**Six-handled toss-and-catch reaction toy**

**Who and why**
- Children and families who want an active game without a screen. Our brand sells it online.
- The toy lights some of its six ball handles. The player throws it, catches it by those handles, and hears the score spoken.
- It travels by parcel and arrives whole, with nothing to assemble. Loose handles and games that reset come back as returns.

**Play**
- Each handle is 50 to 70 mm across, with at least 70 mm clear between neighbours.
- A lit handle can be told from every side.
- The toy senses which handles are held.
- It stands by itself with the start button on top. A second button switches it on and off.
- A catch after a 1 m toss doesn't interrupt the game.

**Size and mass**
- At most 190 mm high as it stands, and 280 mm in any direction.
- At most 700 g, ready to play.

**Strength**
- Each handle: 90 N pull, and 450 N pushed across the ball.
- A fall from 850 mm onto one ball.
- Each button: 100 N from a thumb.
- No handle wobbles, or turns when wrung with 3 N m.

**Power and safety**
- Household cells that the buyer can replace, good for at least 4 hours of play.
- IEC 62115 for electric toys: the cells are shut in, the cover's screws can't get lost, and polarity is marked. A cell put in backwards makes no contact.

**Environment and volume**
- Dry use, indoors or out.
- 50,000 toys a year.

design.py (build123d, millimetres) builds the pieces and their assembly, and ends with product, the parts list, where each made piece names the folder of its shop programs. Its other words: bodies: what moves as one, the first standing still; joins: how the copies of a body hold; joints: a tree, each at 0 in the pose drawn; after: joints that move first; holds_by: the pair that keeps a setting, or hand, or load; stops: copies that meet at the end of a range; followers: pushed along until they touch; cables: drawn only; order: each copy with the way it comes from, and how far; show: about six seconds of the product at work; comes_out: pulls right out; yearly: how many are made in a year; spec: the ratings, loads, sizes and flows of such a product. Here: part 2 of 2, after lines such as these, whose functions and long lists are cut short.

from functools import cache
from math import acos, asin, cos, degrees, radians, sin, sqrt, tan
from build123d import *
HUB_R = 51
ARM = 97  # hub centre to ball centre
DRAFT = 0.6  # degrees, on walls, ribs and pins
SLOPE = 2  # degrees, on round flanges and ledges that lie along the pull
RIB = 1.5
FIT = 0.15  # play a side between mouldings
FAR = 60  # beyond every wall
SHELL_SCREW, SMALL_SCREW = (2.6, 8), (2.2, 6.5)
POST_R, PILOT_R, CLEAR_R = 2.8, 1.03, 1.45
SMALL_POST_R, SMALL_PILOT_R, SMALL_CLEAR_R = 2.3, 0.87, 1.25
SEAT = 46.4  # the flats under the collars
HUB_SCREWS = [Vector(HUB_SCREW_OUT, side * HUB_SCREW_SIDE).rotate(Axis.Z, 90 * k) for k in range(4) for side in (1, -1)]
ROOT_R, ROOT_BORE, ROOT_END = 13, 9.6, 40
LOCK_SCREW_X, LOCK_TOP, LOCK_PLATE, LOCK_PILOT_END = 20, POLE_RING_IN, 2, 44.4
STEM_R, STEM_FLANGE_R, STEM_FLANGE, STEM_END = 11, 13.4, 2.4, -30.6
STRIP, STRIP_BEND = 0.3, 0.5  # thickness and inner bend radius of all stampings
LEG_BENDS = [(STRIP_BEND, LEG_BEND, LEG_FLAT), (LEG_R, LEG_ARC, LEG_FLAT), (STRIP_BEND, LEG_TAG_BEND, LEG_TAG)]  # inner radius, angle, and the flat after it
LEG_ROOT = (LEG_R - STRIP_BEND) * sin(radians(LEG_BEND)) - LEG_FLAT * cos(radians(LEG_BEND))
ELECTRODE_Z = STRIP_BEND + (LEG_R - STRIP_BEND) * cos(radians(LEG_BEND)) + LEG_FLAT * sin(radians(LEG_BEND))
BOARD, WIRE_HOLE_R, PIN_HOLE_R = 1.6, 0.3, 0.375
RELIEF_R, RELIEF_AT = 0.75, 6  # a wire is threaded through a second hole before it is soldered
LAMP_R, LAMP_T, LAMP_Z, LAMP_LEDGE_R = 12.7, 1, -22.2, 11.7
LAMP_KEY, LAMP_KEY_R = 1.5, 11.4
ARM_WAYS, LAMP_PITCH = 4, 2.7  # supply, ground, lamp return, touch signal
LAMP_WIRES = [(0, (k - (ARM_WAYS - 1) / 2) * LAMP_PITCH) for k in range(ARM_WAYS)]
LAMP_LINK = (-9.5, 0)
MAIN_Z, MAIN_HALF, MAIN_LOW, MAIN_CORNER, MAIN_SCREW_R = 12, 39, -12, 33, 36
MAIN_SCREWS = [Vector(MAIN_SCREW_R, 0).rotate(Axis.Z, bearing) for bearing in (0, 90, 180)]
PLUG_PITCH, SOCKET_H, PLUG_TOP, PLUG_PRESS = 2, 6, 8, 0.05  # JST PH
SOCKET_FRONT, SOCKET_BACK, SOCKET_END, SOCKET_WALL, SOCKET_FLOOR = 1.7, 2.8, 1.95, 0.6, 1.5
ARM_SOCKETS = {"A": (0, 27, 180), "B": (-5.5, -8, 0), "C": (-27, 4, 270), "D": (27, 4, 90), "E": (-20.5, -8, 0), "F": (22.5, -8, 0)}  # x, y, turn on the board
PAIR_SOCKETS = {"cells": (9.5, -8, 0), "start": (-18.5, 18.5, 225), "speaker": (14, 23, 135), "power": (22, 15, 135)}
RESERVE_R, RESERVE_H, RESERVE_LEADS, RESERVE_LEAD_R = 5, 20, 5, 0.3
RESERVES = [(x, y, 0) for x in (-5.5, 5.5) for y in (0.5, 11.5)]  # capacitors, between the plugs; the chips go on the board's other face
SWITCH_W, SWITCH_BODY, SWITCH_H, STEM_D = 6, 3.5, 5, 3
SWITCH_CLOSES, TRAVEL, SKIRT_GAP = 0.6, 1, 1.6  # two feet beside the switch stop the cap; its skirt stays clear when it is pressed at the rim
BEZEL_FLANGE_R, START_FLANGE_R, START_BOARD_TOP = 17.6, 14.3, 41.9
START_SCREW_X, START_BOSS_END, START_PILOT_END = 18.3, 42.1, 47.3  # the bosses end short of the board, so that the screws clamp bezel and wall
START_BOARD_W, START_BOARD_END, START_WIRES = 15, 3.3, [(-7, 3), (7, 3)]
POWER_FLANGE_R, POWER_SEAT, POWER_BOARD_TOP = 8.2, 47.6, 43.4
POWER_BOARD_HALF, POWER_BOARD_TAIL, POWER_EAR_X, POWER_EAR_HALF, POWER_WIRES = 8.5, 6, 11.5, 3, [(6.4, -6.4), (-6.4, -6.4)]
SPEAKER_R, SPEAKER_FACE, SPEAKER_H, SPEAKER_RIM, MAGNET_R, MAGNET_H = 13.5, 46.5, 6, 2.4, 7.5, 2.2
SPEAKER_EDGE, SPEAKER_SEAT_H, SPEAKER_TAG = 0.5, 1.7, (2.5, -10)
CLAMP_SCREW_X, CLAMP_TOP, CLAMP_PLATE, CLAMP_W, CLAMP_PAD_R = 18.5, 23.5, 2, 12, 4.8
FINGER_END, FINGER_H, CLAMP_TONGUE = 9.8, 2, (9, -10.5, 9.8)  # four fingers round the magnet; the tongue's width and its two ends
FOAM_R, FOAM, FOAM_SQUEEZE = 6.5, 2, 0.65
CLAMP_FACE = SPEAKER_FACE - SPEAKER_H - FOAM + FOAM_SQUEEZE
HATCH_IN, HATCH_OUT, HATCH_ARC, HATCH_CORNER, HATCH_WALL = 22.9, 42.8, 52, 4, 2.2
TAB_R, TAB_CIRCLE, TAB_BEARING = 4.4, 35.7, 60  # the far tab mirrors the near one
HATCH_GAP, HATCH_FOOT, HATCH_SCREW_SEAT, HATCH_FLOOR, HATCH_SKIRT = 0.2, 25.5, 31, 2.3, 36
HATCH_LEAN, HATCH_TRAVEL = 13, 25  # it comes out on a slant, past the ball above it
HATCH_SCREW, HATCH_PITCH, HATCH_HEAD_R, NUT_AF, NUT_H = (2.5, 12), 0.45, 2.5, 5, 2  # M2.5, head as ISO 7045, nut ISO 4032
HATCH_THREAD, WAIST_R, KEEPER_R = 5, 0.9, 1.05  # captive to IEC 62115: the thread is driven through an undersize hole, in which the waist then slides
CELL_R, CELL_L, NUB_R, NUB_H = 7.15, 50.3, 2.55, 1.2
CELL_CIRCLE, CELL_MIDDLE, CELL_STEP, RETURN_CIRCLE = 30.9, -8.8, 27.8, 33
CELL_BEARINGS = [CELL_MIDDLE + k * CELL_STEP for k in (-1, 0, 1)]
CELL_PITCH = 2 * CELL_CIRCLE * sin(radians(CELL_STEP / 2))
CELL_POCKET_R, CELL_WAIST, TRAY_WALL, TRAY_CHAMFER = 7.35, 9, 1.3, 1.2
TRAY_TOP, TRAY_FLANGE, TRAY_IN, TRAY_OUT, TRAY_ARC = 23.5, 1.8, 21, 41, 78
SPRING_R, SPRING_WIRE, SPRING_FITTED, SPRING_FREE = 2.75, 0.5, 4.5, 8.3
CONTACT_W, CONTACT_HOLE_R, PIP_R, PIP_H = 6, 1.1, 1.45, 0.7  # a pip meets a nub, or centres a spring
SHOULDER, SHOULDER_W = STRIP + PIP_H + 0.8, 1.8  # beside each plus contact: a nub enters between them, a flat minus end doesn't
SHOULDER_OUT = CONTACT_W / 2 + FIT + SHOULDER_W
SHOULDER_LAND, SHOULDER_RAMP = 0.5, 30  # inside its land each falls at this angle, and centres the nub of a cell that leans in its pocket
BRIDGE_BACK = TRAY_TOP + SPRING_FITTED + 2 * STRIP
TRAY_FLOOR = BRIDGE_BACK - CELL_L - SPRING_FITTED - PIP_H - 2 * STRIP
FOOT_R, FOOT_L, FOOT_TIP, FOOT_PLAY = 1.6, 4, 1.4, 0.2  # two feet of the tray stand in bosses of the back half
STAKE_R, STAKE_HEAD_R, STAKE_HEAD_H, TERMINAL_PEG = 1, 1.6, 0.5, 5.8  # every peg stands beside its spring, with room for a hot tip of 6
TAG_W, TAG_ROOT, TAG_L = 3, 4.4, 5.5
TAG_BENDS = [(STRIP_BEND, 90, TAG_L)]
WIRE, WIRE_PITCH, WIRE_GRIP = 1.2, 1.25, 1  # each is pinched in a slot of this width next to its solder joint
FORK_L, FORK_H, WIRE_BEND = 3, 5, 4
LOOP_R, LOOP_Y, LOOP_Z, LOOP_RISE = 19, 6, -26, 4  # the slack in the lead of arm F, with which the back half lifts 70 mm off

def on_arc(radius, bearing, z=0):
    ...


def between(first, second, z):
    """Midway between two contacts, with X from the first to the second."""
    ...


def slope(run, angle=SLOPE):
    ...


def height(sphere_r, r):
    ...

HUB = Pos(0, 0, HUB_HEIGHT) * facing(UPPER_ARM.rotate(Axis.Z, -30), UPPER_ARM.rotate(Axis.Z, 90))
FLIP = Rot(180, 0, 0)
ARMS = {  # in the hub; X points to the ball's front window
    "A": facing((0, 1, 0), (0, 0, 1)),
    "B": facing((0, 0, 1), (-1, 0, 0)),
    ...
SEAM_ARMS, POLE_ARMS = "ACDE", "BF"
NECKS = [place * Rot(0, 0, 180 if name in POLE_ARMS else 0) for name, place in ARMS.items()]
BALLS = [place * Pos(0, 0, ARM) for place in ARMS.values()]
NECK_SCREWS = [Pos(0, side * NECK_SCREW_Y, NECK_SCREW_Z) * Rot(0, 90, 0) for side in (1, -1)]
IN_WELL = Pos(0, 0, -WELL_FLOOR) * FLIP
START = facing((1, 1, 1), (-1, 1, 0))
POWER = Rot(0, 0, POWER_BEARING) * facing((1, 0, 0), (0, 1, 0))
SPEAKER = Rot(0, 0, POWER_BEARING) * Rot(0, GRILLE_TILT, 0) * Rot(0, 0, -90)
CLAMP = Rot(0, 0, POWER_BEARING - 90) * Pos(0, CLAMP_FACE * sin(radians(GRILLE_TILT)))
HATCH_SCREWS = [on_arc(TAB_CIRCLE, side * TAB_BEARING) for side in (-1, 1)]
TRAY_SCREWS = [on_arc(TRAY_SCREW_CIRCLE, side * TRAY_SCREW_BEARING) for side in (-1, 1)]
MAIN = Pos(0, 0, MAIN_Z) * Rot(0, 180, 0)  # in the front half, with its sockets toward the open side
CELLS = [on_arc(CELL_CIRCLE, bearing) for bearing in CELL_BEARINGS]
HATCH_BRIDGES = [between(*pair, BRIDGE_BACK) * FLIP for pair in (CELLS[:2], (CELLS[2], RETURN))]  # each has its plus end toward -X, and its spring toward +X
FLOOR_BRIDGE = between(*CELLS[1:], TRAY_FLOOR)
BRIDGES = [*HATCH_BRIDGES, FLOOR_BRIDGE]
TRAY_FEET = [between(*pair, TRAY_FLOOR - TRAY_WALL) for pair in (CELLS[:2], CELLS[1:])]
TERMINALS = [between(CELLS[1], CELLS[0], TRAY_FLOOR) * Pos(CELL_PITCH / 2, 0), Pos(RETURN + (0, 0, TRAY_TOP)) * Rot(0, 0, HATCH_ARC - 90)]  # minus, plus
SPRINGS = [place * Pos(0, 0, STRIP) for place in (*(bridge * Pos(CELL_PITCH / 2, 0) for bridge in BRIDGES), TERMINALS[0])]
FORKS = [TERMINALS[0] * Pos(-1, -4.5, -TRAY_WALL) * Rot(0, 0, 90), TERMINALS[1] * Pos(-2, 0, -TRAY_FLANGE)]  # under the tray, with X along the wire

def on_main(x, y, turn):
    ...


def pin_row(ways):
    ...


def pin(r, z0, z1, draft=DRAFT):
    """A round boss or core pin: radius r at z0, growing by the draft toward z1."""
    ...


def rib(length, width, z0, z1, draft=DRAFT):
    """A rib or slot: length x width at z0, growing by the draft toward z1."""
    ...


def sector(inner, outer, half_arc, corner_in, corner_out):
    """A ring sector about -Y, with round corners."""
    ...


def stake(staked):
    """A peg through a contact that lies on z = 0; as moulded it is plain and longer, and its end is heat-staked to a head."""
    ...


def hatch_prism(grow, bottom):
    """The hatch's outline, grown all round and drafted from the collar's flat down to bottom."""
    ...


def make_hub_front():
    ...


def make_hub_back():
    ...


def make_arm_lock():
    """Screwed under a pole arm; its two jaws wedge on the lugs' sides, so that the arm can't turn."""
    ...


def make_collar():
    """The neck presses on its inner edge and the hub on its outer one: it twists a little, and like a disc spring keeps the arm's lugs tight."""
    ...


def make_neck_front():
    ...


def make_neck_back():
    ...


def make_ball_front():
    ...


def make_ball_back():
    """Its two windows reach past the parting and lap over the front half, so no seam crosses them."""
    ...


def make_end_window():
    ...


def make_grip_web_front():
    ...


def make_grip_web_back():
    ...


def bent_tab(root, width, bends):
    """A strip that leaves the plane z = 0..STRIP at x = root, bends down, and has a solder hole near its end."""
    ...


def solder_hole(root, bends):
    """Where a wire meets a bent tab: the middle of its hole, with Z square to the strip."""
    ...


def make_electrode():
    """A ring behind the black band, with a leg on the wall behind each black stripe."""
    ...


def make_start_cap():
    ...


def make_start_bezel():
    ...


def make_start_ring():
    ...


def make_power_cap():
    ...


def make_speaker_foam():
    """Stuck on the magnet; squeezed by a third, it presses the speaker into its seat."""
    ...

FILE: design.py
def make_speaker_clamp():
    """A strap whose slanted pad bears on the speaker's foam; four fingers stand round the magnet, and two slots pinch the wires."""
    speaker_back = Plane(CLAMP.inverse() * SPEAKER).offset(CLAMP_FACE)
    magnet_back, room = speaker_back.offset(FOAM - FOAM_SQUEEZE), MAGNET_R + FIT
    tongue_w, tongue_in, tongue_out = CLAMP_TONGUE
    upper_edge = magnet_back.from_local_coords((0, -room))
    with BuildPart() as magnet_room:
        with Locations(speaker_back.location * Pos(0, room)):
            Box(2 * room, FAR, FAR, align=(Align.CENTER, Align.MAX, Align.MIN))
        split(bisect_by=Plane(origin=upper_edge, z_dir=(0, 1, slope(1))), keep=Keep.TOP)
    with BuildPart() as fingers:
        add(Pos(0, magnet_back.origin.Y) * rib(2 * FINGER_END, CLAMP_PLATE, CLAMP_TOP, SPEAKER_FACE, -DRAFT))
        add(Pos(0, upper_edge.Y + FINGER_END - CLAMP_PLATE - 1.2) * rib(CLAMP_PLATE, 2 * (FINGER_END - 1.2), CLAMP_TOP, upper_edge.Z + FINGER_H, -DRAFT))
        split(bisect_by=magnet_back.offset(FINGER_H), keep=Keep.BOTTOM)
        add(magnet_room.part, mode=Mode.SUBTRACT)
    with BuildPart() as clamp:
        add(pin(CLAMP_PAD_R, CLAMP_TOP, SPEAKER_FACE, -DRAFT))
        split(bisect_by=speaker_back, keep=Keep.BOTTOM)
        add(fingers.part)
        with BuildSketch(Plane.XY.offset(CLAMP_TOP)):
            SlotCenterToCenter(2 * CLAMP_SCREW_X, 7)
            SlotCenterToCenter(CLAMP_SCREW_X, CLAMP_W)
            with Locations((0, tongue_in)):
                RectangleRounded(tongue_w, tongue_out + 1 - tongue_in, 1, align=(Align.CENTER, Align.MIN))
            with Locations([(side * SPEAKER_TAG[0], tongue_in) for side in (1, -1)]):
                SlotOverall(2 * FORK_L, WIRE_GRIP, rotation=90, mode=Mode.SUBTRACT)
            with Locations((CLAMP_SCREW_X, 0), (-CLAMP_SCREW_X, 0)):
                Circle(SMALL_CLEAR_R, mode=Mode.SUBTRACT)
        extrude(amount=-CLAMP_PLATE)
        add(pin(CLAMP_PAD_R - RIB, CLAMP_TOP - CLAMP_PLATE, SPEAKER_FACE, -DRAFT), mode=Mode.SUBTRACT)
    return clamp.part


def cell_pockets(wall=0, top=TRAY_TOP):
    """Three joined pockets for the cells, grown by wall."""
    r, floor, corner = CELL_POCKET_R + wall, TRAY_FLOOR - wall, TRAY_CHAMFER + 0.6 * wall
    with BuildPart() as pocket:
        with BuildSketch(Plane.XZ):
            Polygon((0, floor), (r - corner, floor), (r, floor + corner), (r + slope(top - floor - corner, DRAFT), top), (0, top), align=None)
        revolve(axis=Axis.Z)
    with BuildPart() as pockets:
        with Locations([Pos(on_arc(CELL_CIRCLE, b)) * Rot(0, 0, b + 90) for b in CELL_BEARINGS]):
            add(pocket.part)
        with Locations([between(*pair, 0) for pair in (CELLS[:2], CELLS[1:])]):
            add(rib(CELL_PITCH - 4, CELL_WAIST + 2 * wall, floor, top))
    return pockets.part


def shoulders():
    """Beside the plus end of a bridge that lies on z = 0: they keep it from turning, and a reversed cell from touching it."""
    crest = SHOULDER_OUT - SHOULDER_LAND
    with BuildPart() as pair:
        with Locations([(-CELL_PITCH / 2, side * (SHOULDER_OUT - SHOULDER_W / 2)) for side in (1, -1)]):
            add(rib(RIB, SHOULDER_W, 0, SHOULDER, -SLOPE))
        with BuildSketch(Plane.YZ):
            Polygon((-crest, SHOULDER), (0, SHOULDER - slope(crest, SHOULDER_RAMP)), (crest, SHOULDER), align=None)
        extrude(amount=-CELL_PITCH, mode=Mode.SUBTRACT)
    return pair.part


def wire_fork():
    """Two prongs that hang from z = 0 and pinch a wire."""
    with BuildPart() as fork:
        with Locations([(0, side * (WIRE_GRIP + RIB) / 2) for side in (1, -1)]):
            add(rib(FORK_L, RIB, 0, -FORK_H, -DRAFT))
    return fork.part


def make_battery_tray(staked=True):
    """Holds the cells on end, stands in the back half on two feet, and traps the hatch's nuts against the hub."""
    nut_r, nut_floor = (NUT_AF + FIT) / 2, TRAY_TOP - NUT_H - FIT
    with BuildPart() as tray:
        with BuildSketch(Plane.XY.offset(TRAY_TOP)):
            add(sector(TRAY_IN, TRAY_OUT, TRAY_ARC, 3, 5))
        extrude(amount=-TRAY_FLANGE)
        add(cell_pockets(TRAY_WALL, TRAY_TOP - 1))
        add(cell_pockets(), mode=Mode.SUBTRACT)
        with Locations(HATCH_SCREWS):
            add(pin(nut_r + 1.7, nut_floor - TRAY_WALL, TRAY_TOP - 1, SLOPE))
            add(pin(CLEAR_R, nut_floor - TRAY_WALL, TRAY_TOP, 0), mode=Mode.SUBTRACT)
        with BuildSketch(Plane.XY.offset(nut_floor)):
            with Locations(HATCH_SCREWS):
                RegularPolygon(nut_r, 6, major_radius=False)
        extrude(amount=TRAY_TOP - nut_floor, mode=Mode.SUBTRACT)
        with Locations(TRAY_SCREWS):
            add(pin(CLEAR_R, TRAY_TOP - TRAY_FLANGE, TRAY_TOP, 0), mode=Mode.SUBTRACT)
        with Locations(FLOOR_BRIDGE, *(place * Pos(-TERMINAL_PEG, 0) for place in TERMINALS)):
            add(stake(staked))
        add(FLOOR_BRIDGE * shoulders())
        with Locations(FORKS):
            add(wire_fork())
        with Locations(TRAY_FEET):
            add(pin(FOOT_R, FOOT_TIP - FOOT_L, 0))
            add(pin(FOOT_R, FOOT_TIP - FOOT_L, -FOOT_L, -30))
        with Locations([place * Pos(TAG_ROOT + STRIP_BEND + STRIP / 2, 0) for place in TERMINALS]):  # slots for the solder tags
            Box(1.4, TAG_W + 0.4, TRAY_FLANGE, align=(Align.CENTER, Align.CENTER, Align.MAX), mode=Mode.SUBTRACT)
    return tray.part


def rim_bevel(radius, first, last):
    """A bevel under the hatch's outer rim between two bearings, as steep as its slanted way out asks there."""
    top = height(HUB_R, radius)
    lean = slope(top - HATCH_FOOT, HATCH_LEAN) * cos(radians(max(first, -last, 0)))
    with BuildPart() as bevel:
        with BuildSketch(Plane.XZ):
            Polygon((radius - 0.1, top), (radius - 0.1 - lean, HATCH_FOOT), (radius + 1, HATCH_FOOT), align=None)
        revolve(axis=Axis.Z, revolution_arc=last - first)
    return Rot(0, 0, first - 90) * bevel.part


def make_battery_hatch(staked=True):
    """Carries the two upper bridges on heat-staked pegs; its ribs lead the cells' push into two solid tabs."""
    with BuildPart() as room:
        Sphere(HUB_R - HATCH_WALL)
        for side in (-1, 1):  # behind each tab an end wall
            with Locations(Pos(on_arc(CELL_CIRCLE, side * HATCH_ARC)) * Rot(0, 0, side * HATCH_ARC)):
                add(Pos(side * (FAR / 4 + FIT), 0) * rib(FAR / 2, FAR, HATCH_FOOT - 1, HUB_R), mode=Mode.SUBTRACT)
                add(rib(2 * RIB, FAR, BRIDGE_BACK, HUB_R), mode=Mode.SUBTRACT)
        add(pin(HATCH_IN + RIB, HATCH_SKIRT, HUB_R), mode=Mode.SUBTRACT)  # a skirt that leads it into the hub
        with BuildPart(mode=Mode.SUBTRACT):  # a spine behind the bridges, from wall to wall
            add(pin(CELL_CIRCLE + RIB / 2, BRIDGE_BACK, HUB_R))
            add(pin(CELL_CIRCLE - RIB / 2, BRIDGE_BACK, HUB_R, -DRAFT), mode=Mode.SUBTRACT)
        with Locations(HATCH_BRIDGES):  # a post for the peg, and a cross rib behind each contact
            add(pin(STAKE_HEAD_R + 0.2, 0, -FAR / 2), mode=Mode.SUBTRACT)
            with Locations((CELL_PITCH / 2, 0), (-CELL_PITCH / 2, 0)):
                add(rib(RIB, 2 * SHOULDER_OUT, 0, -FAR / 2), mode=Mode.SUBTRACT)
            add(shoulders(), mode=Mode.SUBTRACT)
    with BuildPart() as hatch:
        add(hatch_prism(0, HATCH_FOOT))
        Sphere(HUB_R, mode=Mode.INTERSECT)
        add(room.part, mode=Mode.SUBTRACT)
        add(rim_bevel(HATCH_OUT, -HATCH_ARC, HATCH_ARC), mode=Mode.SUBTRACT)
        for first in (HATCH_ARC - 2, -HATCH_ARC - 18):
            add(rim_bevel(TAB_CIRCLE + TAB_R, first, first + 20), mode=Mode.SUBTRACT)
        with Locations(HATCH_SCREWS):
            add(pin(HATCH_HEAD_R + 0.2, HATCH_SCREW_SEAT, HUB_R), mode=Mode.SUBTRACT)
            add(pin(KEEPER_R, HATCH_FOOT, HATCH_SCREW_SEAT, 0), mode=Mode.SUBTRACT)
            add(pin(CLEAR_R, HATCH_SCREW_SEAT - HATCH_FLOOR, HATCH_FOOT), mode=Mode.SUBTRACT)
        with Locations(HATCH_BRIDGES):
            add(stake(staked))
    return hatch.part


def pips(strip, places):
    """The strip with a round pip embossed at each place."""
    with BuildPart() as part:
        add(strip)
        for z, mode in ((STRIP, Mode.ADD), (0, Mode.SUBTRACT)):
            with Locations(places):
                add(pin(PIP_R, z + PIP_H, z, 45), mode=mode)
    return part.part


def make_cell_bridge():
    """Joins the nub of one cell to the spring for the next; the same under the hatch and on the tray's floor."""
    with BuildPart() as bridge:
        with BuildSketch():
            SlotCenterToCenter(CELL_PITCH, CONTACT_W)
            Circle(CONTACT_HOLE_R, mode=Mode.SUBTRACT)
        extrude(amount=STRIP)
    return pips(bridge.part, [(CELL_PITCH / 2, 0), (-CELL_PITCH / 2, 0)])


def make_end_terminal():
    """Carries the first spring, or meets the last; its solder tag goes down through the tray."""
    with BuildPart() as terminal:
        with BuildSketch():
            with Locations((-TERMINAL_PEG / 2, 0)):
                SlotCenterToCenter(TERMINAL_PEG, CONTACT_W)
            Rectangle(TAG_ROOT, TAG_W, align=(Align.MIN, Align.CENTER))
            with Locations((-TERMINAL_PEG, 0)):
                Circle(CONTACT_HOLE_R, mode=Mode.SUBTRACT)
        extrude(amount=STRIP)
        add(bent_tab(TAG_ROOT, TAG_W, TAG_BENDS))
    return pips(terminal.part, [(0, 0)])


def make_cell_spring():
    with BuildPart() as spring:
        with BuildSketch():
            Circle(SPRING_R)
            Circle(SPRING_R - SPRING_WIRE, mode=Mode.SUBTRACT)
        extrude(amount=SPRING_FITTED)
    return spring.part


# Circuit boards, bare
def make_main_board():
    with BuildPart() as board:
        with BuildSketch() as outline:
            with Locations((0, MAIN_LOW)):
                Rectangle(2 * MAIN_HALF, MAIN_HALF - MAIN_LOW, align=(Align.CENTER, Align.MIN))
            chamfer(outline.vertices().group_by(Axis.Y)[-1], MAIN_CORNER)
            fillet(outline.vertices(), 2)
            with Locations(MAIN_SCREWS):
                Circle(SMALL_CLEAR_R, mode=Mode.SUBTRACT)
            with Locations([(x + side * RESERVE_LEADS / 2, y) for x, y, _ in RESERVES for side in (1, -1)]):
                Circle(PIN_HOLE_R, mode=Mode.SUBTRACT)
            for ways, sockets in ((ARM_WAYS, ARM_SOCKETS), (2, PAIR_SOCKETS)):
                with Locations([Pos(x, y) * Rot(0, 0, turn) * Pos(along, 0) for x, y, turn in sockets.values() for along in pin_row(ways)]):
                    Circle(PIN_HOLE_R, mode=Mode.SUBTRACT)
        extrude(amount=BOARD)
    return board.part


def make_lamp_board():
    with BuildPart() as board:
        with BuildSketch():
            Circle(LAMP_R)
            with Locations((LAMP_KEY_R - FIT, 0)):
                RectangleRounded(4, LAMP_KEY + 2 * FIT, 0.5, align=(Align.MIN, Align.CENTER), mode=Mode.SUBTRACT)
            with Locations(*LAMP_WIRES, LAMP_LINK):
                Circle(WIRE_HOLE_R, mode=Mode.SUBTRACT)
        extrude(amount=LAMP_T)
    return board.part


def wire_holes(places):
    """For each wire a hole to solder it in, and one toward -Y to thread it through."""
    with BuildSketch() as holes:
        with Locations(places):
            Circle(WIRE_HOLE_R)
            with Locations((0, -RELIEF_AT)):
                Circle(RELIEF_R)
    return holes.sketch


def make_start_board():
    with BuildPart() as board:
        with BuildSketch():
            SlotOverall(2 * (START_SCREW_X + START_BOARD_END), START_BOARD_W)
            with Locations((START_SCREW_X, 0), (-START_SCREW_X, 0)):
                Circle(SMALL_CLEAR_R, mode=Mode.SUBTRACT)
            add(wire_holes(START_WIRES), mode=Mode.SUBTRACT)
        extrude(amount=BOARD)
    return board.part


def make_power_board():
    with BuildPart() as board:
        with BuildSketch() as outline:
            with Locations((0, -POWER_BOARD_TAIL / 2)):
                Rectangle(2 * POWER_BOARD_HALF, 2 * POWER_BOARD_HALF + POWER_BOARD_TAIL)
            Rectangle(2 * POWER_EAR_X - 0.6, 2 * POWER_EAR_HALF)
            fillet(outline.vertices(), 0.5)
            add(wire_holes(POWER_WIRES), mode=Mode.SUBTRACT)
        extrude(amount=BOARD)
    return board.part


# Bought parts
def pan_screw(d, length, head_r, head_h, tip_r, tip_l):
    with BuildPart() as screw:
        with BuildSketch(Plane.XZ) as section:
            Polygon((0, -length), (tip_r, -length), (d / 2, tip_l - length), (d / 2, 0), (head_r, 0), (head_r, head_h), (0, head_h), align=None)
            fillet(section.vertices().sort_by_distance((head_r, head_h))[0], 0.45 * head_h)
        revolve(axis=Axis.Z)
        with BuildSketch(Plane.XY.offset(head_h)):
            Rectangle(d, d / 4)
            Rectangle(d / 4, d)
        extrude(amount=-head_h / 2, mode=Mode.SUBTRACT)
    return screw.part


def tapping_screw(d, length):
    return pan_screw(d, length, 0.95 * d, 0.83 * d, 0.1 * d, 0.8 * d)


def make_shell_screw():
    return tapping_screw(*SHELL_SCREW)


def make_small_screw():
    return tapping_screw(*SMALL_SCREW)


def make_hatch_screw():
    with BuildPart() as screw:
        add(pan_screw(*HATCH_SCREW, HATCH_HEAD_R, 2.1, 0.95, 0.3))
        with BuildSketch():
            Circle(HATCH_SCREW[0] / 2)
            Circle(WAIST_R, mode=Mode.SUBTRACT)
        extrude(amount=HATCH_THREAD - HATCH_SCREW[1], mode=Mode.SUBTRACT)
    return screw.part


def make_hatch_nut():
    with BuildPart() as nut:
        with BuildSketch():
            RegularPolygon(NUT_AF / 2, 6, major_radius=False)
            Circle(HATCH_SCREW[0] / 2, mode=Mode.SUBTRACT)
        extrude(amount=NUT_H)
    return nut.part


def make_cell():
    with BuildPart() as cell:
        Cylinder(CELL_R, CELL_L - NUB_H, align=(Align.CENTER, Align.CENTER, Align.MIN))
        chamfer(cell.edges().filter_by(GeomType.CIRCLE), 0.4)
        Cylinder(NUB_R, CELL_L, align=(Align.CENTER, Align.CENTER, Align.MIN))
    return cell.part


def make_speaker():
    """Its face lies at z = 0, with the magnet and two solder tags behind."""
    basket = MAGNET_H - SPEAKER_H
    with BuildPart() as speaker:
        with BuildSketch(Plane.XZ):
            Polygon(
                (0, -0.5), (SPEAKER_R - 2, -0.5), (SPEAKER_R - 2, 0), (SPEAKER_R - SPEAKER_EDGE, 0), (SPEAKER_R, -SPEAKER_EDGE), (SPEAKER_R, -SPEAKER_RIM),
                (MAGNET_R, basket), (MAGNET_R, -SPEAKER_H), (0, -SPEAKER_H), align=None,
            )
        revolve(axis=Axis.Z)
        with Locations([(side * SPEAKER_TAG[0], SPEAKER_TAG[1], basket) for side in (1, -1)]):
            Box(2.5, 3, 1.5, align=(Align.CENTER, Align.CENTER, Align.MIN))
    return speaker.part


def make_switch_body():
    with BuildPart() as body:
        Box(SWITCH_W, SWITCH_W, SWITCH_BODY, align=(Align.CENTER, Align.CENTER, Align.MIN))
        with Locations((0, 0, 1)):
            Cylinder(STEM_D / 2 + 0.05, SWITCH_BODY, align=(Align.CENTER, Align.CENTER, Align.MIN), mode=Mode.SUBTRACT)
        Box(SWITCH_W + 1.6, 1, 0.3, align=(Align.CENTER, Align.CENTER, Align.MIN))
    return body.part


def make_switch_stem():
    with BuildPart() as stem:
        with BuildSketch(Plane.XY.offset(SWITCH_H)):
            Circle(STEM_D / 2)
        extrude(amount=1.1 + TRAVEL - SWITCH_H)
    return stem.part


def plug_nose(ways, tight=0):
    """The part of a JST PH plug that enters its socket, with the key."""
    with BuildPart() as nose:
        with BuildSketch(Plane.XY.offset(SOCKET_FLOOR)):
            with Locations((0, (SOCKET_FRONT - SOCKET_BACK) / 2)):
                Rectangle((ways - 1) * PLUG_PITCH + 2 * (SOCKET_END - SOCKET_WALL), SOCKET_FRONT + SOCKET_BACK - 2 * SOCKET_WALL + tight)
            Rectangle(PLUG_PITCH, SOCKET_FRONT, align=(Align.CENTER, Align.MIN))
        extrude(amount=SOCKET_H - SOCKET_FLOOR)
    return nose.part


def connector_block(ways, z0, z1):
    with BuildPart() as block:
        with BuildSketch(Plane.XY.offset(z0)):
            with Locations((0, (SOCKET_FRONT - SOCKET_BACK) / 2)):
                Rectangle((ways - 1) * PLUG_PITCH + 2 * SOCKET_END, SOCKET_FRONT + SOCKET_BACK)
        extrude(amount=z1 - z0)
    return block.part


def socket(ways):
    with BuildPart() as part:
        add(connector_block(ways, 0, SOCKET_H))
        add(plug_nose(ways), mode=Mode.SUBTRACT)
        with Locations([(x, 0) for x in pin_row(ways)]):
            Box(0.5, 0.5, 3.4, align=(Align.CENTER, Align.CENTER, Align.MAX))
    return part.part


def plug(ways):
    with BuildPart() as part:
        add(plug_nose(ways, PLUG_PRESS))
        add(connector_block(ways, SOCKET_H, PLUG_TOP))
    return part.part


def make_arm_socket():
    return socket(ARM_WAYS)


def make_arm_plug():
    return plug(ARM_WAYS)


def make_pair_socket():
    return socket(2)


def make_pair_plug():
    return plug(2)


def make_reserve_capacitor():
    with BuildPart() as capacitor:
        Cylinder(RESERVE_R, RESERVE_H, align=(Align.CENTER, Align.CENTER, Align.MIN))
        with Locations([(side * RESERVE_LEADS / 2, 0) for side in (1, -1)]):
            Cylinder(RESERVE_LEAD_R, 3.4, align=(Align.CENTER, Align.CENTER, Align.MAX))
    return capacitor.part


if __name__ == "__main__":
    hub_front, hub_back, arm_lock, collar = make_hub_front(), make_hub_back(), make_arm_lock(), make_collar()
    neck_front, neck_back, ball_front, ball_back = make_neck_front(), make_neck_back(), make_ball_front(), make_ball_back()
    grip_web_front, grip_web_back = make_grip_web_front(), make_grip_web_back()
    end_window, electrode, lamp_board = make_end_window(), make_electrode(), make_lamp_board()
    start_ring, start_bezel, start_cap, start_board = make_start_ring(), make_start_bezel(), make_start_cap(), make_start_board()
    power_cap, power_board, switch_body, switch_stem = make_power_cap(), make_power_board(), make_switch_body(), make_switch_stem()
    speaker, speaker_foam, speaker_clamp, main_board = make_speaker(), make_speaker_foam(), make_speaker_clamp(), make_main_board()
    arm_socket, arm_plug, pair_socket, pair_plug = make_arm_socket(), make_arm_plug(), make_pair_socket(), make_pair_plug()
    reserve_capacitor = make_reserve_capacitor()
    battery_tray, battery_hatch, cell, cell_spring = make_battery_tray(), make_battery_hatch(), make_cell(), make_cell_spring()
    cell_bridge, end_terminal = make_cell_bridge(), make_end_terminal()
    shell_screw, small_screw, hatch_screw, hatch_nut = make_shell_screw(), make_small_screw(), make_hatch_screw(), make_hatch_nut()

    locks = [Location(), FLIP]
    switches = [START * Pos(0, 0, START_BOARD_TOP), POWER * Pos(0, 0, POWER_BOARD_TOP)]
    head_up, head_down = Pos(0, 0, TRAY_FLOOR + STRIP + SPRING_FITTED), Pos(0, 0, BRIDGE_BACK - STRIP - SPRING_FITTED) * FLIP
    cells = [Pos(at) * way for at, way in zip(CELLS, (head_up, head_down, head_up))]
    assembly = Compound(children=[
        HUB * hub_front,  # Hub front-1
        HUB * hub_back,  # Hub back-1
        *[HUB * place * arm_lock for place in locks],  # Arm lock
        *[HUB * place * collar for place in NECKS],  # Collar
        *[HUB * place * neck_front for place in NECKS],  # Neck front
        *[HUB * place * neck_back for place in NECKS],  # Neck back
        *[HUB * place * ball_front for place in BALLS],  # Ball front
        *[HUB * place * ball_back for place in BALLS],  # Ball back
        *[HUB * place * end_window for place in BALLS],  # End window
        *[HUB * place * grip_web_front for place in BALLS],  # Grip web front
        *[HUB * place * grip_web_back for place in BALLS],  # Grip web back
        *[HUB * place * Pos(0, 0, ELECTRODE_Z) * electrode for place in BALLS],  # Electrode
        *[HUB * place * Pos(0, 0, LAMP_Z) * lamp_board for place in BALLS],  # Lamp board
        HUB * START * start_ring,  # Start ring-1
        HUB * START * start_bezel,  # Start bezel-1
        HUB * START * start_cap,  # Start cap-1
        HUB * START * Pos(0, 0, START_BOARD_TOP - BOARD) * start_board,  # Start board-1
        HUB * POWER * power_cap,  # Power cap-1
        HUB * POWER * Pos(0, 0, POWER_BOARD_TOP - BOARD) * power_board,  # Power board-1
        *[HUB * place * switch_body for place in switches],  # Switch body
        *[HUB * place * switch_stem for place in switches],  # Switch stem
        HUB * SPEAKER * Pos(0, 0, SPEAKER_FACE) * speaker,  # Speaker-1
        HUB * SPEAKER * Pos(0, 0, SPEAKER_FACE - SPEAKER_H - FOAM) * speaker_foam,  # Speaker foam-1
        HUB * CLAMP * speaker_clamp,  # Speaker clamp-1
        HUB * MAIN * main_board,  # Main board-1
        *[HUB * on_main(*at) * arm_socket for at in ARM_SOCKETS.values()],  # Arm socket
        *[HUB * on_main(*at) * arm_plug for at in ARM_SOCKETS.values()],  # Arm plug
        *[HUB * on_main(*at) * pair_socket for at in PAIR_SOCKETS.values()],  # Pair socket
        *[HUB * on_main(*at) * pair_plug for at in PAIR_SOCKETS.values()],  # Pair plug
        *[HUB * on_main(*at) * reserve_capacitor for at in RESERVES],  # Reserve capacitor
        HUB * battery_tray,  # Battery tray-1
        *[HUB * place * cell_bridge for place in BRIDGES],  # Cell bridge
        *[HUB * place * end_terminal for place in TERMINALS],  # End terminal
        *[HUB * place * cell_spring for place in SPRINGS],  # Cell spring
        *[HUB * place * cell for place in cells],  # Cell
        HUB * battery_hatch,  # Battery hatch-1
        *[HUB * Pos(at.X, at.Y, HATCH_SCREW_SEAT) * hatch_screw for at in HATCH_SCREWS],  # Hatch screw
        *[HUB * Pos(at.X, at.Y, TRAY_TOP - NUT_H) * hatch_nut for at in HATCH_SCREWS],  # Hatch nut
        *[HUB * neck * place * IN_WELL * shell_screw for neck in NECKS for place in NECK_SCREWS],  # Shell screw
        *[HUB * Pos(at) * IN_WELL * shell_screw for at in HUB_SCREWS],  # Shell screw
        *[HUB * Pos(at.X, at.Y, TRAY_TOP - TRAY_FLANGE) * FLIP * shell_screw for at in TRAY_SCREWS],  # Shell screw
        *[HUB * lock * Pos(side * LOCK_SCREW_X, 0, LOCK_TOP - LOCK_PLATE) * FLIP * small_screw for lock in locks for side in (1, -1)],  # Small screw
        *[HUB * START * Pos(side * START_SCREW_X, 0, START_BOARD_TOP - BOARD) * FLIP * small_screw for side in (1, -1)],  # Small screw
        *[HUB * CLAMP * Pos(side * CLAMP_SCREW_X, 0, CLAMP_TOP - CLAMP_PLATE) * FLIP * small_screw for side in (1, -1)],  # Small screw
        *[HUB * on_main(at.X, at.Y, 0) * small_screw for at in MAIN_SCREWS],  # Small screw
    ])


# Wiring
MIDDLE, UP, DOWN, FRONT, BACK = Location(), (0, 0, 1), (0, 0, -1), (1, 0, 0), (-1, 0, 0)


def at(place, point=(0, 0, 0)):
    return [*(HUB * place * Pos(point)).position]


def toward(place, direction):
    return [b - a for a, b in zip(at(place), at(place, direction))]


def wire(colour, *points):
    """Each point is a place in the hub, a point in that place's axes, and the wire's direction there."""
    return {"d": WIRE, "finish": f"{colour} plastic", "through": [["hub", at(place, point), toward(place, Vector(way).normalized())] for place, point, way in points]}


def socket_pin(name, k):
    return on_main(*{**ARM_SOCKETS, **PAIR_SOCKETS}[name]) * Pos(pin_row(ARM_WAYS if name in ARMS else 2)[k], 0)


def bow(name, k):
    """A wire that comes from outside the main board's edge bends into its plug here."""
    return socket_pin(name, k), (0, -WIRE_BEND, PLUG_TOP + WIRE_BEND + 0.5), (0, 1, 0)


def round_edge(name, k):
    """From behind the main board, round its edge."""
    return [*((socket_pin(name, k), (0, -2 * WIRE_BEND, z), UP) for z in (-2 * BOARD, PLUG_TOP)), bow(name, k)]


def lead(name, k, run):
    """Wire k of a socket, along its run and into the plug."""
    return wire(("red", "black", "white", "yellow")[k], *run, *((socket_pin(name, k), (0, 0, PLUG_TOP + above), DOWN) for above in (0.5, 0)))


def arm_run(name, k):
    """From the lamp board through the slot in the ball's stem and down the neck; the wires of E pass beside the tray, those of F make a loop."""
    arm, ball, side = ARMS[name], ARMS[name] * Pos(0, 0, ARM), (k - (ARM_WAYS - 1) / 2) * WIRE_PITCH
    run = [(ball, (*LAMP_WIRES[k], LAMP_Z), DOWN), *((ball, (0, side, z), DOWN) for z in (STEM_END + STEM_FLANGE, STEM_END - 2))]
    if name == "E":
        third_cell, clear = Pos(CELLS[2] + (0, 0, side)), CELL_POCKET_R + TRAY_WALL + WIRE
        return [*run, (third_cell, (-7, -15, 0), (0, 1, 0)), *((third_cell * Rot(0, 0, bearing), (0, -clear, 0), FRONT) for bearing in (-5, 45, 90)), bow(name, k)]
    if name in SEAM_ARMS:
        return [*run, (arm, (0, side, ROOT_END + 2), DOWN), bow(name, k)]
    run.append((arm, (0, side, LOCK_TOP - LOCK_PLATE), DOWN))
    if name == "B":
        return [*run, *round_edge(name, k)]
    return [*run, *((Pos(0, LOOP_Y, LOOP_Z + n * LOOP_RISE) * Rot(0, 0, 75 * n - 45), (LOOP_R - side, 0, 0), (0, 1, 0.2)) for n in range(4))]


def threaded(board, hole):
    """Soldered from the switch's side of a button board, and threaded back through the hole beside it."""
    place, rise = board * Pos(hole), RELIEF_AT / 2
    return [(place, (0, 0, 0), UP), (place, (0, -rise, rise - WIRE / 2), (0, -1, 0)), *((place, (0, -RELIEF_AT, z), DOWN) for z in (0, -BOARD))]


def speaker_run(k):
    x = (2 * k - 1) * SPEAKER_TAG[0]
    slot = CLAMP * Pos(x, CLAMP_TONGUE[1] + FORK_L - WIRE_GRIP, CLAMP_TOP)
    tag = (SPEAKER, (x, SPEAKER_TAG[1], SPEAKER_FACE - SPEAKER_H + MAGNET_H), DOWN)
    return [tag, *((slot, (0, 0, z), DOWN) for z in (6, -CLAMP_PLATE)), (slot, (-2, 6, -CLAMP_PLATE - WIRE_BEND), (-0.4, 1, 0)), *round_edge("speaker", k)]


def terminal_run(n):
    """From a solder tag through the fork beside it."""
    return [(TERMINALS[n] * solder_hole(TAG_ROOT, TAG_BENDS), (0, 0, 0), DOWN), *((FORKS[n], (x * FORK_L / 2, 0, -FORK_H / 2), BACK) for x in (1, -1))]


def electrode_link(ball):
    tag = ball * Pos(0, 0, ELECTRODE_Z) * Rot(0, 0, 180) * solder_hole(LEG_ROOT, LEG_BENDS)
    return wire("yellow", (ball, (*LAMP_LINK, LAMP_Z + LAMP_T), UP), (tag, (0, 0, STRIP), DOWN))

RUNS = {
    **{name: [arm_run(name, k) for k in range(ARM_WAYS)] for name in ARMS},
    "cells": [
        [*terminal_run(1), (MIDDLE, (15, -17.5, 19), BACK), (MIDDLE, (0, -18.7, 19), BACK), *round_edge("cells", 0)],
        [*terminal_run(0), (TERMINALS[0], (-1, -11.5, 2), UP)],
    ],
    "start": [[*threaded(START * Pos(0, 0, START_BOARD_TOP), hole), *round_edge("start", k)] for k, hole in enumerate(START_WIRES)],
    "speaker": [speaker_run(k) for k in range(2)],
    "power": [threaded(POWER * Pos(0, 0, POWER_BOARD_TOP), hole) for hole in POWER_WIRES],
}
WIRES = [*(lead(name, k, run) for name, runs in RUNS.items() for k, run in enumerate(runs)), *(electrode_link(ball) for ball in BALLS)]


# Order of assembly
def copies(name, first, last):
    return [f"{name}-{n}" for n in range(first, last + 1)]


def put(names, place, direction, travel):
    return {"put": names, "from": toward(place, direction), "travel": travel}


def overmould_steps(n, half):
    return {"group": f"ball {half} {n}", "steps": [{"put": [f"Ball {half}-{n}"]}, put([f"Grip web {half}-{n}"], BALLS[n - 1], FRONT if half == "front" else BACK, 35)]}


def arm_steps(n, name):
    ball, neck = BALLS[n - 1], NECKS[n - 1]
    return {"group": f"arm {name}", "steps": [
        {"put": [f"@ball front {n}"]},
        put([f"End window-{n}", f"Lamp board-{n}", f"Electrode-{n}"], ball, BACK, 35),
        put([f"@ball back {n}"], ball, BACK, 40),
        put([f"Neck front-{n}"], neck, FRONT, 35),
        put([f"Neck back-{n}"], neck, BACK, 35),
        put(copies("Shell screw", 2 * n - 1, 2 * n), neck, BACK, 25),
        put([f"Collar-{n}"], neck, DOWN, 15),
    ]}


def pole_arm_steps(name, n):
    arm = ARMS[name]
    return [
        {**put([f"@arm {name}"], arm, UP, 15), "turn": {"at": at(arm), "axis": toward(arm, UP), "angle": 90}},
        put([f"Arm lock-{n}"], arm, DOWN, 50),
        put(copies("Small screw", 2 * n - 1, 2 * n), arm, DOWN, 50),
    ]


def button_steps(name, place, n):
    return {"group": f"{name.lower()} unit", "steps": [
        {"put": [f"{name} board-1"]},
        put([f"Switch body-{n}", f"Switch stem-{n}"], place, UP, 10),
    ]}


def contact_steps(n, contact):
    return {"group": f"sprung {contact}", "steps": [{"put": [contact]}, put([f"Cell spring-{n}"], SPRINGS[n - 1], UP, 10)]}


SPRUNG = [*copies("Cell bridge", 1, 3), "End terminal-1"]  # in the order of their springs
SCREW_LIFT = HATCH_SCREW[1] - HATCH_THREAD - HATCH_FLOOR  # until the thread meets the hatch's floor; by then it has left the nut
HATCH_WAY = Vector(UP).rotate(Axis.X, HATCH_LEAN)
ORDER = [
    *(overmould_steps(n, half) for n in range(1, 7) for half in ("front", "back")),
    *(arm_steps(n, name) for n, name in enumerate(ARMS, 1)),
    button_steps("Start", START, 1),
    button_steps("Power", POWER, 2),
    {"group": "power button", "steps": [{"put": ["@power unit"]}, put(["Power cap-1"], POWER, UP, 12)]},
    {"group": "speaker", "steps": [{"put": ["Speaker-1"]}, put(["Speaker foam-1"], SPEAKER, DOWN, 10)]},
    *(contact_steps(n, contact) for n, contact in enumerate(SPRUNG, 1)),
    {"group": "tray", "steps": [
        {"put": ["Battery tray-1"]},
        *(put([f"@sprung {contact}"], MIDDLE, UP, 65) for contact in SPRUNG[2:]),
        put(["End terminal-2", *copies("Hatch nut", 1, 2)], MIDDLE, UP, 10),
    ]},
    {"group": "controller", "steps": [
        {"put": ["Main board-1"]},
        put([*copies("Arm socket", 1, 6), *copies("Pair socket", 1, 4), *copies("Reserve capacitor", 1, 4)], MAIN, UP, 10),
    ]},
    {"group": "back", "steps": [{"put": ["Hub back-1"]}, *pole_arm_steps("F", 2)]},
    {"group": "hatch", "steps": [
        {"put": ["Battery hatch-1"]},
        *(put([f"@sprung {contact}"], MIDDLE, DOWN, 10) for contact in SPRUNG[:2]),
        put(copies("Hatch screw", 1, 2), MIDDLE, UP, 20),
    ]},
    {"put": ["Hub front-1"]},
    put(["Start ring-1"], START, UP, 15),
    put(["Start bezel-1"], START, DOWN, 70),
    put(["Start cap-1"], START, DOWN, 70),
    put(["@start unit"], START, DOWN, 70),
    put(copies("Small screw", 5, 6), START, DOWN, 70),
    *pole_arm_steps("B", 1),
    {"put": ["@speaker"], "path": [toward(SPEAKER, (0, 0, -0.5)), toward(MIDDLE, (0, 0, -50))]},
    put(["Speaker clamp-1"], MIDDLE, DOWN, 45),
    put(copies("Small screw", 7, 8), MIDDLE, DOWN, 45),
    put(["@tray"], MIDDLE, DOWN, 40),
    put(copies("Shell screw", 21, 22), MIDDLE, DOWN, 65),
    put(["@controller"], MAIN, UP, 50),
    put(copies("Small screw", 9, 11), MAIN, UP, 50),
    put(["@power button"], MIDDLE, DOWN, 45),
    *(put([f"@arm {name}"], MIDDLE, DOWN, 70) for name in SEAM_ARMS),
    # The plugs go straight into the open front half; the back half stands beside it on the looped lead of arm F.
    put([*copies("Arm plug", 1, 6), *copies("Pair plug", 1, 4)], MAIN, UP, 45),
    put(["@back"], MIDDLE, DOWN, 45),
    put(copies("Shell screw", 13, 20), MIDDLE, DOWN, 55),
    *({"put": [f"Cell-{n}"], "path": [toward(MIDDLE, (0, 0, CELL_L + (SPRING_FITTED - PIP_H) * (n == 2))), toward(MIDDLE, on_arc(25, b))]} for n, b in enumerate(CELL_BEARINGS, 1)),
    {"put": ["@hatch"], "path": [toward(MIDDLE, (0, 0, SCREW_LIFT)), toward(MIDDLE, HATCH_WAY * HATCH_TRAVEL)]},
]
UNSCREWED = 360 * SCREW_LIFT / HATCH_PITCH
BUTTONS = {"start": START, "power": POWER}
ARM_PULL, ARM_PRY, THUMB = 90, 450, 100  # newtons
SWITCH = f"soft tactile switch 6 x 6 x 5, surface mount, silicone dome, 3.5 N, closes at {SWITCH_CLOSES} mm of {TRAVEL} mm travel, 12 V 50 mA"


def made(name, material, finish, **more):
    return {name: {"folder": name.lower().replace(" ", "_"), "material": material, "finish": finish, **more}}


WHITE, OPAL, SILVER = "white plastic", "#f4f4f2 plastic", "#a9aba8 plastic"

product = {
    "name": "Six-handled toss-and-catch reaction toy",
    "yearly": 50000,
    "pieces": {
        **made("Hub front", "PC-ABS", WHITE),
        **made("Hub back", "PC-ABS", WHITE),
        **made("Arm lock", "ABS", WHITE),
        **made("Collar", "ABS", SILVER),
        **made("Neck front", "PC-ABS", WHITE),
        **made("Neck back", "PC-ABS", WHITE),
        **made("Ball front", "PC", OPAL),
        **made("Ball back", "PC", OPAL),
        **made("End window", "PC", OPAL),
        **made("Grip web front", "TPE", "black rubber"),  # a grade that bonds to PC
        **made("Grip web back", "TPE", "black rubber"),
        **made("Electrode", "brass C260", "tin"),
        **made("Lamp board", "FR4", "white"),
        **made("Start ring", "ABS", SILVER),
        **made("Start bezel", "ABS", WHITE),
        **made("Start cap", "ABS", "#4aa314 plastic"),
        **made("Start board", "FR4", "green"),
        **made("Power cap", "ABS", "#8f978c plastic"),
        **made("Power board", "FR4", "green"),
        **made("Speaker foam", "foam", "black foam"),
        **made("Speaker clamp", "ABS", WHITE),
        **made("Main board", "FR4", "green"),
        **made("Battery tray", "ABS", WHITE, set=True),
        **made("Battery hatch", "ABS", WHITE, set=True),
        **made("Cell bridge", "steel DC01", "nickel"),
        **made("End terminal", "steel DC01", "nickel"),
        **made("Cell spring", "spring steel", "nickel"),
        "Switch body": {"bought": SWITCH, "finish": "black plastic", "material": "PA6", "grams": 0.25},
        "Switch stem": {"bought": SWITCH, "finish": "black plastic", "material": "PA6", "grams": 0.08},
        "Speaker": {"bought": "film-cone speaker 27 mm, 8 ohm 0.5 W", "finish": "dark grey paint", "material": "steel", "grams": 6},
        "Arm socket": {"bought": "JST B4B-PH-K header, 4 ways, 2 A", "finish": "#e8e2cf plastic", "material": "PA6", "grams": 0.22},
        "Arm plug": {"bought": "JST PHR-4 plug with crimp contacts, 2 A", "finish": WHITE, "material": "PA6", "grams": 0.26},
        "Pair socket": {"bought": "JST B2B-PH-K header, 2 ways, 2 A", "finish": "#e8e2cf plastic", "material": "PA6", "grams": 0.12},
        "Pair plug": {"bought": "JST PHR-2 plug with crimp contacts, 2 A", "finish": WHITE, "material": "PA6", "grams": 0.14},
        "Reserve capacitor": {"bought": "aluminium electrolytic capacitor 3300 uF, 20%, 6.3 V, 10 x 20 mm, leads 5 mm apart", "finish": "black plastic", "material": "PA6", "grams": 2.4},
        "Cell": {"bought": "CELL AA", "grams": 23},  # alkaline, LR6
        "Shell screw": {"bought": "TAPPING %gx%g" % SHELL_SCREW},
        "Small screw": {"bought": "TAPPING %gx%g" % SMALL_SCREW},
        "Hatch screw": {
            "bought": "captive pan head screw M%gx%g, cross recess, waisted shank" % HATCH_SCREW, "finish": "zinc steel", "material": "steel",
            "threads": [{"male": True, "d": HATCH_SCREW[0], "pitch": HATCH_PITCH, "from": [0, 0, HATCH_THREAD - HATCH_SCREW[1]], "to": [0, 0, -HATCH_SCREW[1]]}],
        },
        "Hatch nut": {"bought": "ISO4032 M%g" % HATCH_SCREW[0]},
    },
    "bodies": {
        "hub": ["Hub front-1"],
        "start button": ["Start cap-1"],
        "start stem": ["Switch stem-1"],
        "power button": ["Power cap-1"],
        "power stem": ["Switch stem-2"],
        "hatch": ["Battery hatch-1", *SPRUNG[:2], *copies("Cell spring", 1, 2)],
        "near screw": ["Hatch screw-1"],
        "far screw": ["Hatch screw-2"],
    },
    "joins": [
        ["Speaker foam-1", "Speaker-1", "glue"],  # self-adhesive
        ["Switch body-1", "Start board-1", "solder"],
        ["Switch body-2", "Power board-1", "solder"],
        *([name, "Main board-1", "solder"] for name in [*copies("Arm socket", 1, 6), *copies("Pair socket", 1, 4), *copies("Reserve capacitor", 1, 4)]),
        # A plug is held by its contacts' grip and two detents
        *([f"{kind} plug-{n}", f"{kind} socket-{n}", "press"] for kind, count in (("Arm", 6), ("Pair", 4)) for n in range(1, count + 1)),
        *([f"Cell spring-{n}", contact, "solder"] for n, contact in enumerate(SPRUNG, 1)),
        *(["Battery tray-1", contact, "stake"] for contact in (*SPRUNG[2:], "End terminal-2")),
        *(["Battery hatch-1", contact, "stake"] for contact in SPRUNG[:2]),
        *([f"Grip web {half}-{n}", f"Ball {half}-{n}", "overmould"] for half in ("front", "back") for n in range(1, 7)),
        *([f"Ball front-{n}", f"Ball back-{n}", "glue"] for n in range(1, 7)),
    ],
    "joints": [
        # The silicone dome in each switch holds its cap out, and brings it back; the round caps can also turn a little, to no effect
        *(
            {"name": name, "type": "slide", "on": "hub", "moves": f"{name} button", "at": at(place, (0, 0, HUB_R)), "axis": toward(place, DOWN), "range": [0, TRAVEL], "holds_by": [f"{name.title()} cap-1", f"Switch stem-{n}"]}
            for n, (name, place) in enumerate(BUTTONS.items(), 1)
        ),
        *({"name": f"{name} switch", "type": "slide", "on": "hub", "moves": f"{name} stem", "at": at(place, (0, 0, SEAT)), "axis": toward(place, DOWN), "range": [0, TRAVEL]} for name, place in BUTTONS.items()),
        {"name": "hatch", "type": "slide", "on": "hub", "moves": "hatch", "at": at(MIDDLE, on_arc(CELL_CIRCLE, 0, HATCH_FOOT)), "axis": toward(MIDDLE, HATCH_WAY), "range": [0, HATCH_TRAVEL], "comes_out": True, "after": {"near screw": UNSCREWED, "far screw": UNSCREWED}},
        # Each screw comes out of its nut only: its thread then stops under the hatch's undersize hole, and it leaves with the hatch
        *(
            {"name": name, "type": "screw", "on": "hub", "moves": name, "at": at(MIDDLE, screw + (0, 0, HATCH_SCREW_SEAT)), "axis": toward(MIDDLE, UP), "pitch": HATCH_PITCH, "range": [0, UNSCREWED], "comes_out": True}
            for name, screw in zip(("near screw", "far screw"), HATCH_SCREWS)
        ),
    ],
    "followers": [{"joint": f"{name} switch", "between": [f"Switch stem-{n}", f"{name.title()} cap-1"], "toward": -1} for n, name in enumerate(BUTTONS, 1)],
    "stops": [
        {"joint": "start", "at": 0, "between": ["Start cap-1", "Start bezel-1"]},
        {"joint": "start", "at": TRAVEL, "between": ["Start cap-1", "Start board-1"]},
        {"joint": "power", "at": 0, "between": ["Power cap-1", "Hub front-1"]},
        {"joint": "power", "at": TRAVEL, "between": ["Power cap-1", "Power board-1"]},
        {"joint": "hatch", "at": 0, "between": ["Battery hatch-1", "Hub front-1"]},
        *({"joint": name, "at": UNSCREWED, "between": [f"Hatch screw-{n}", "Battery hatch-1"]} for n, name in enumerate(("near screw", "far screw"), 1)),
    ],
    # Supply: three AA cells, 4.5 V, 0.35 A with a peak of 0.65 A, by the end terminals and a pair of wires to the main board; there a diode and a resettable fuse that holds 0.5 A feed the main rail,
    # whose four capacitors, 10,560 uF at least, drop 0.25 V at most while a knock lifts a cell off its contact for 4 ms; the chips run down to 2.4 V.
    # Arm rail: 2.5 V, 0.22 A, from a regulator that holds it until the cells are flat, and that the controller turns off in sleep, by the red and black wire of each arm.
    # Lamps: 35 mA a ball from the arm rail, each switched by a transistor, by the white wire of its arm.
    # Touch: a chip on each lamp board reads its electrode through the short link, and gives 0 or 2.5 V to an analogue input of the controller by the yellow wire.
    # Speaker: 8 ohm, 0.5 W, between the two bridge outputs of the voice chip, by its own pair.
    # Start and power switch: a controller input each, by their pairs; power wakes it and puts it to sleep.
    "cables": WIRES,
    "order": ORDER,
    "show": [
        {"move": {"power": TRAVEL}, "seconds": 0.5},
        {"move": {"power": 0}, "seconds": 0.3},
        *({"light": lit, "seconds": 0.3} for lit in (True, False) * 2),
        {"move": {"start": TRAVEL}, "seconds": 0.5},
        {"move": {"start": 0}, "seconds": 0.3},
        *({"light": lit, "seconds": 0.9 if lit else 0.3} for lit in (True, False, True, False, True)),
    ],
    "spec": {
        "grams": 610,
        "volts": 4.5,
        "size": [None, None, 172],
        "loads": [
            # An arm on the seam and one on a pole, each pulled and pried; a thumb on each cap.
            # The pry is the push across a ball; a fall from 850 mm onto one ball can exceed it.
            *({"on": f"Ball back-{n}", "newtons": newtons, "way": toward(BALLS[n - 1], way)} for n in (1, 2) for newtons, way in ((ARM_PULL, UP), (ARM_PRY, FRONT))),
            *({"joint": name, "newtons": THUMB} for name in BUTTONS),
        ],
    },
}
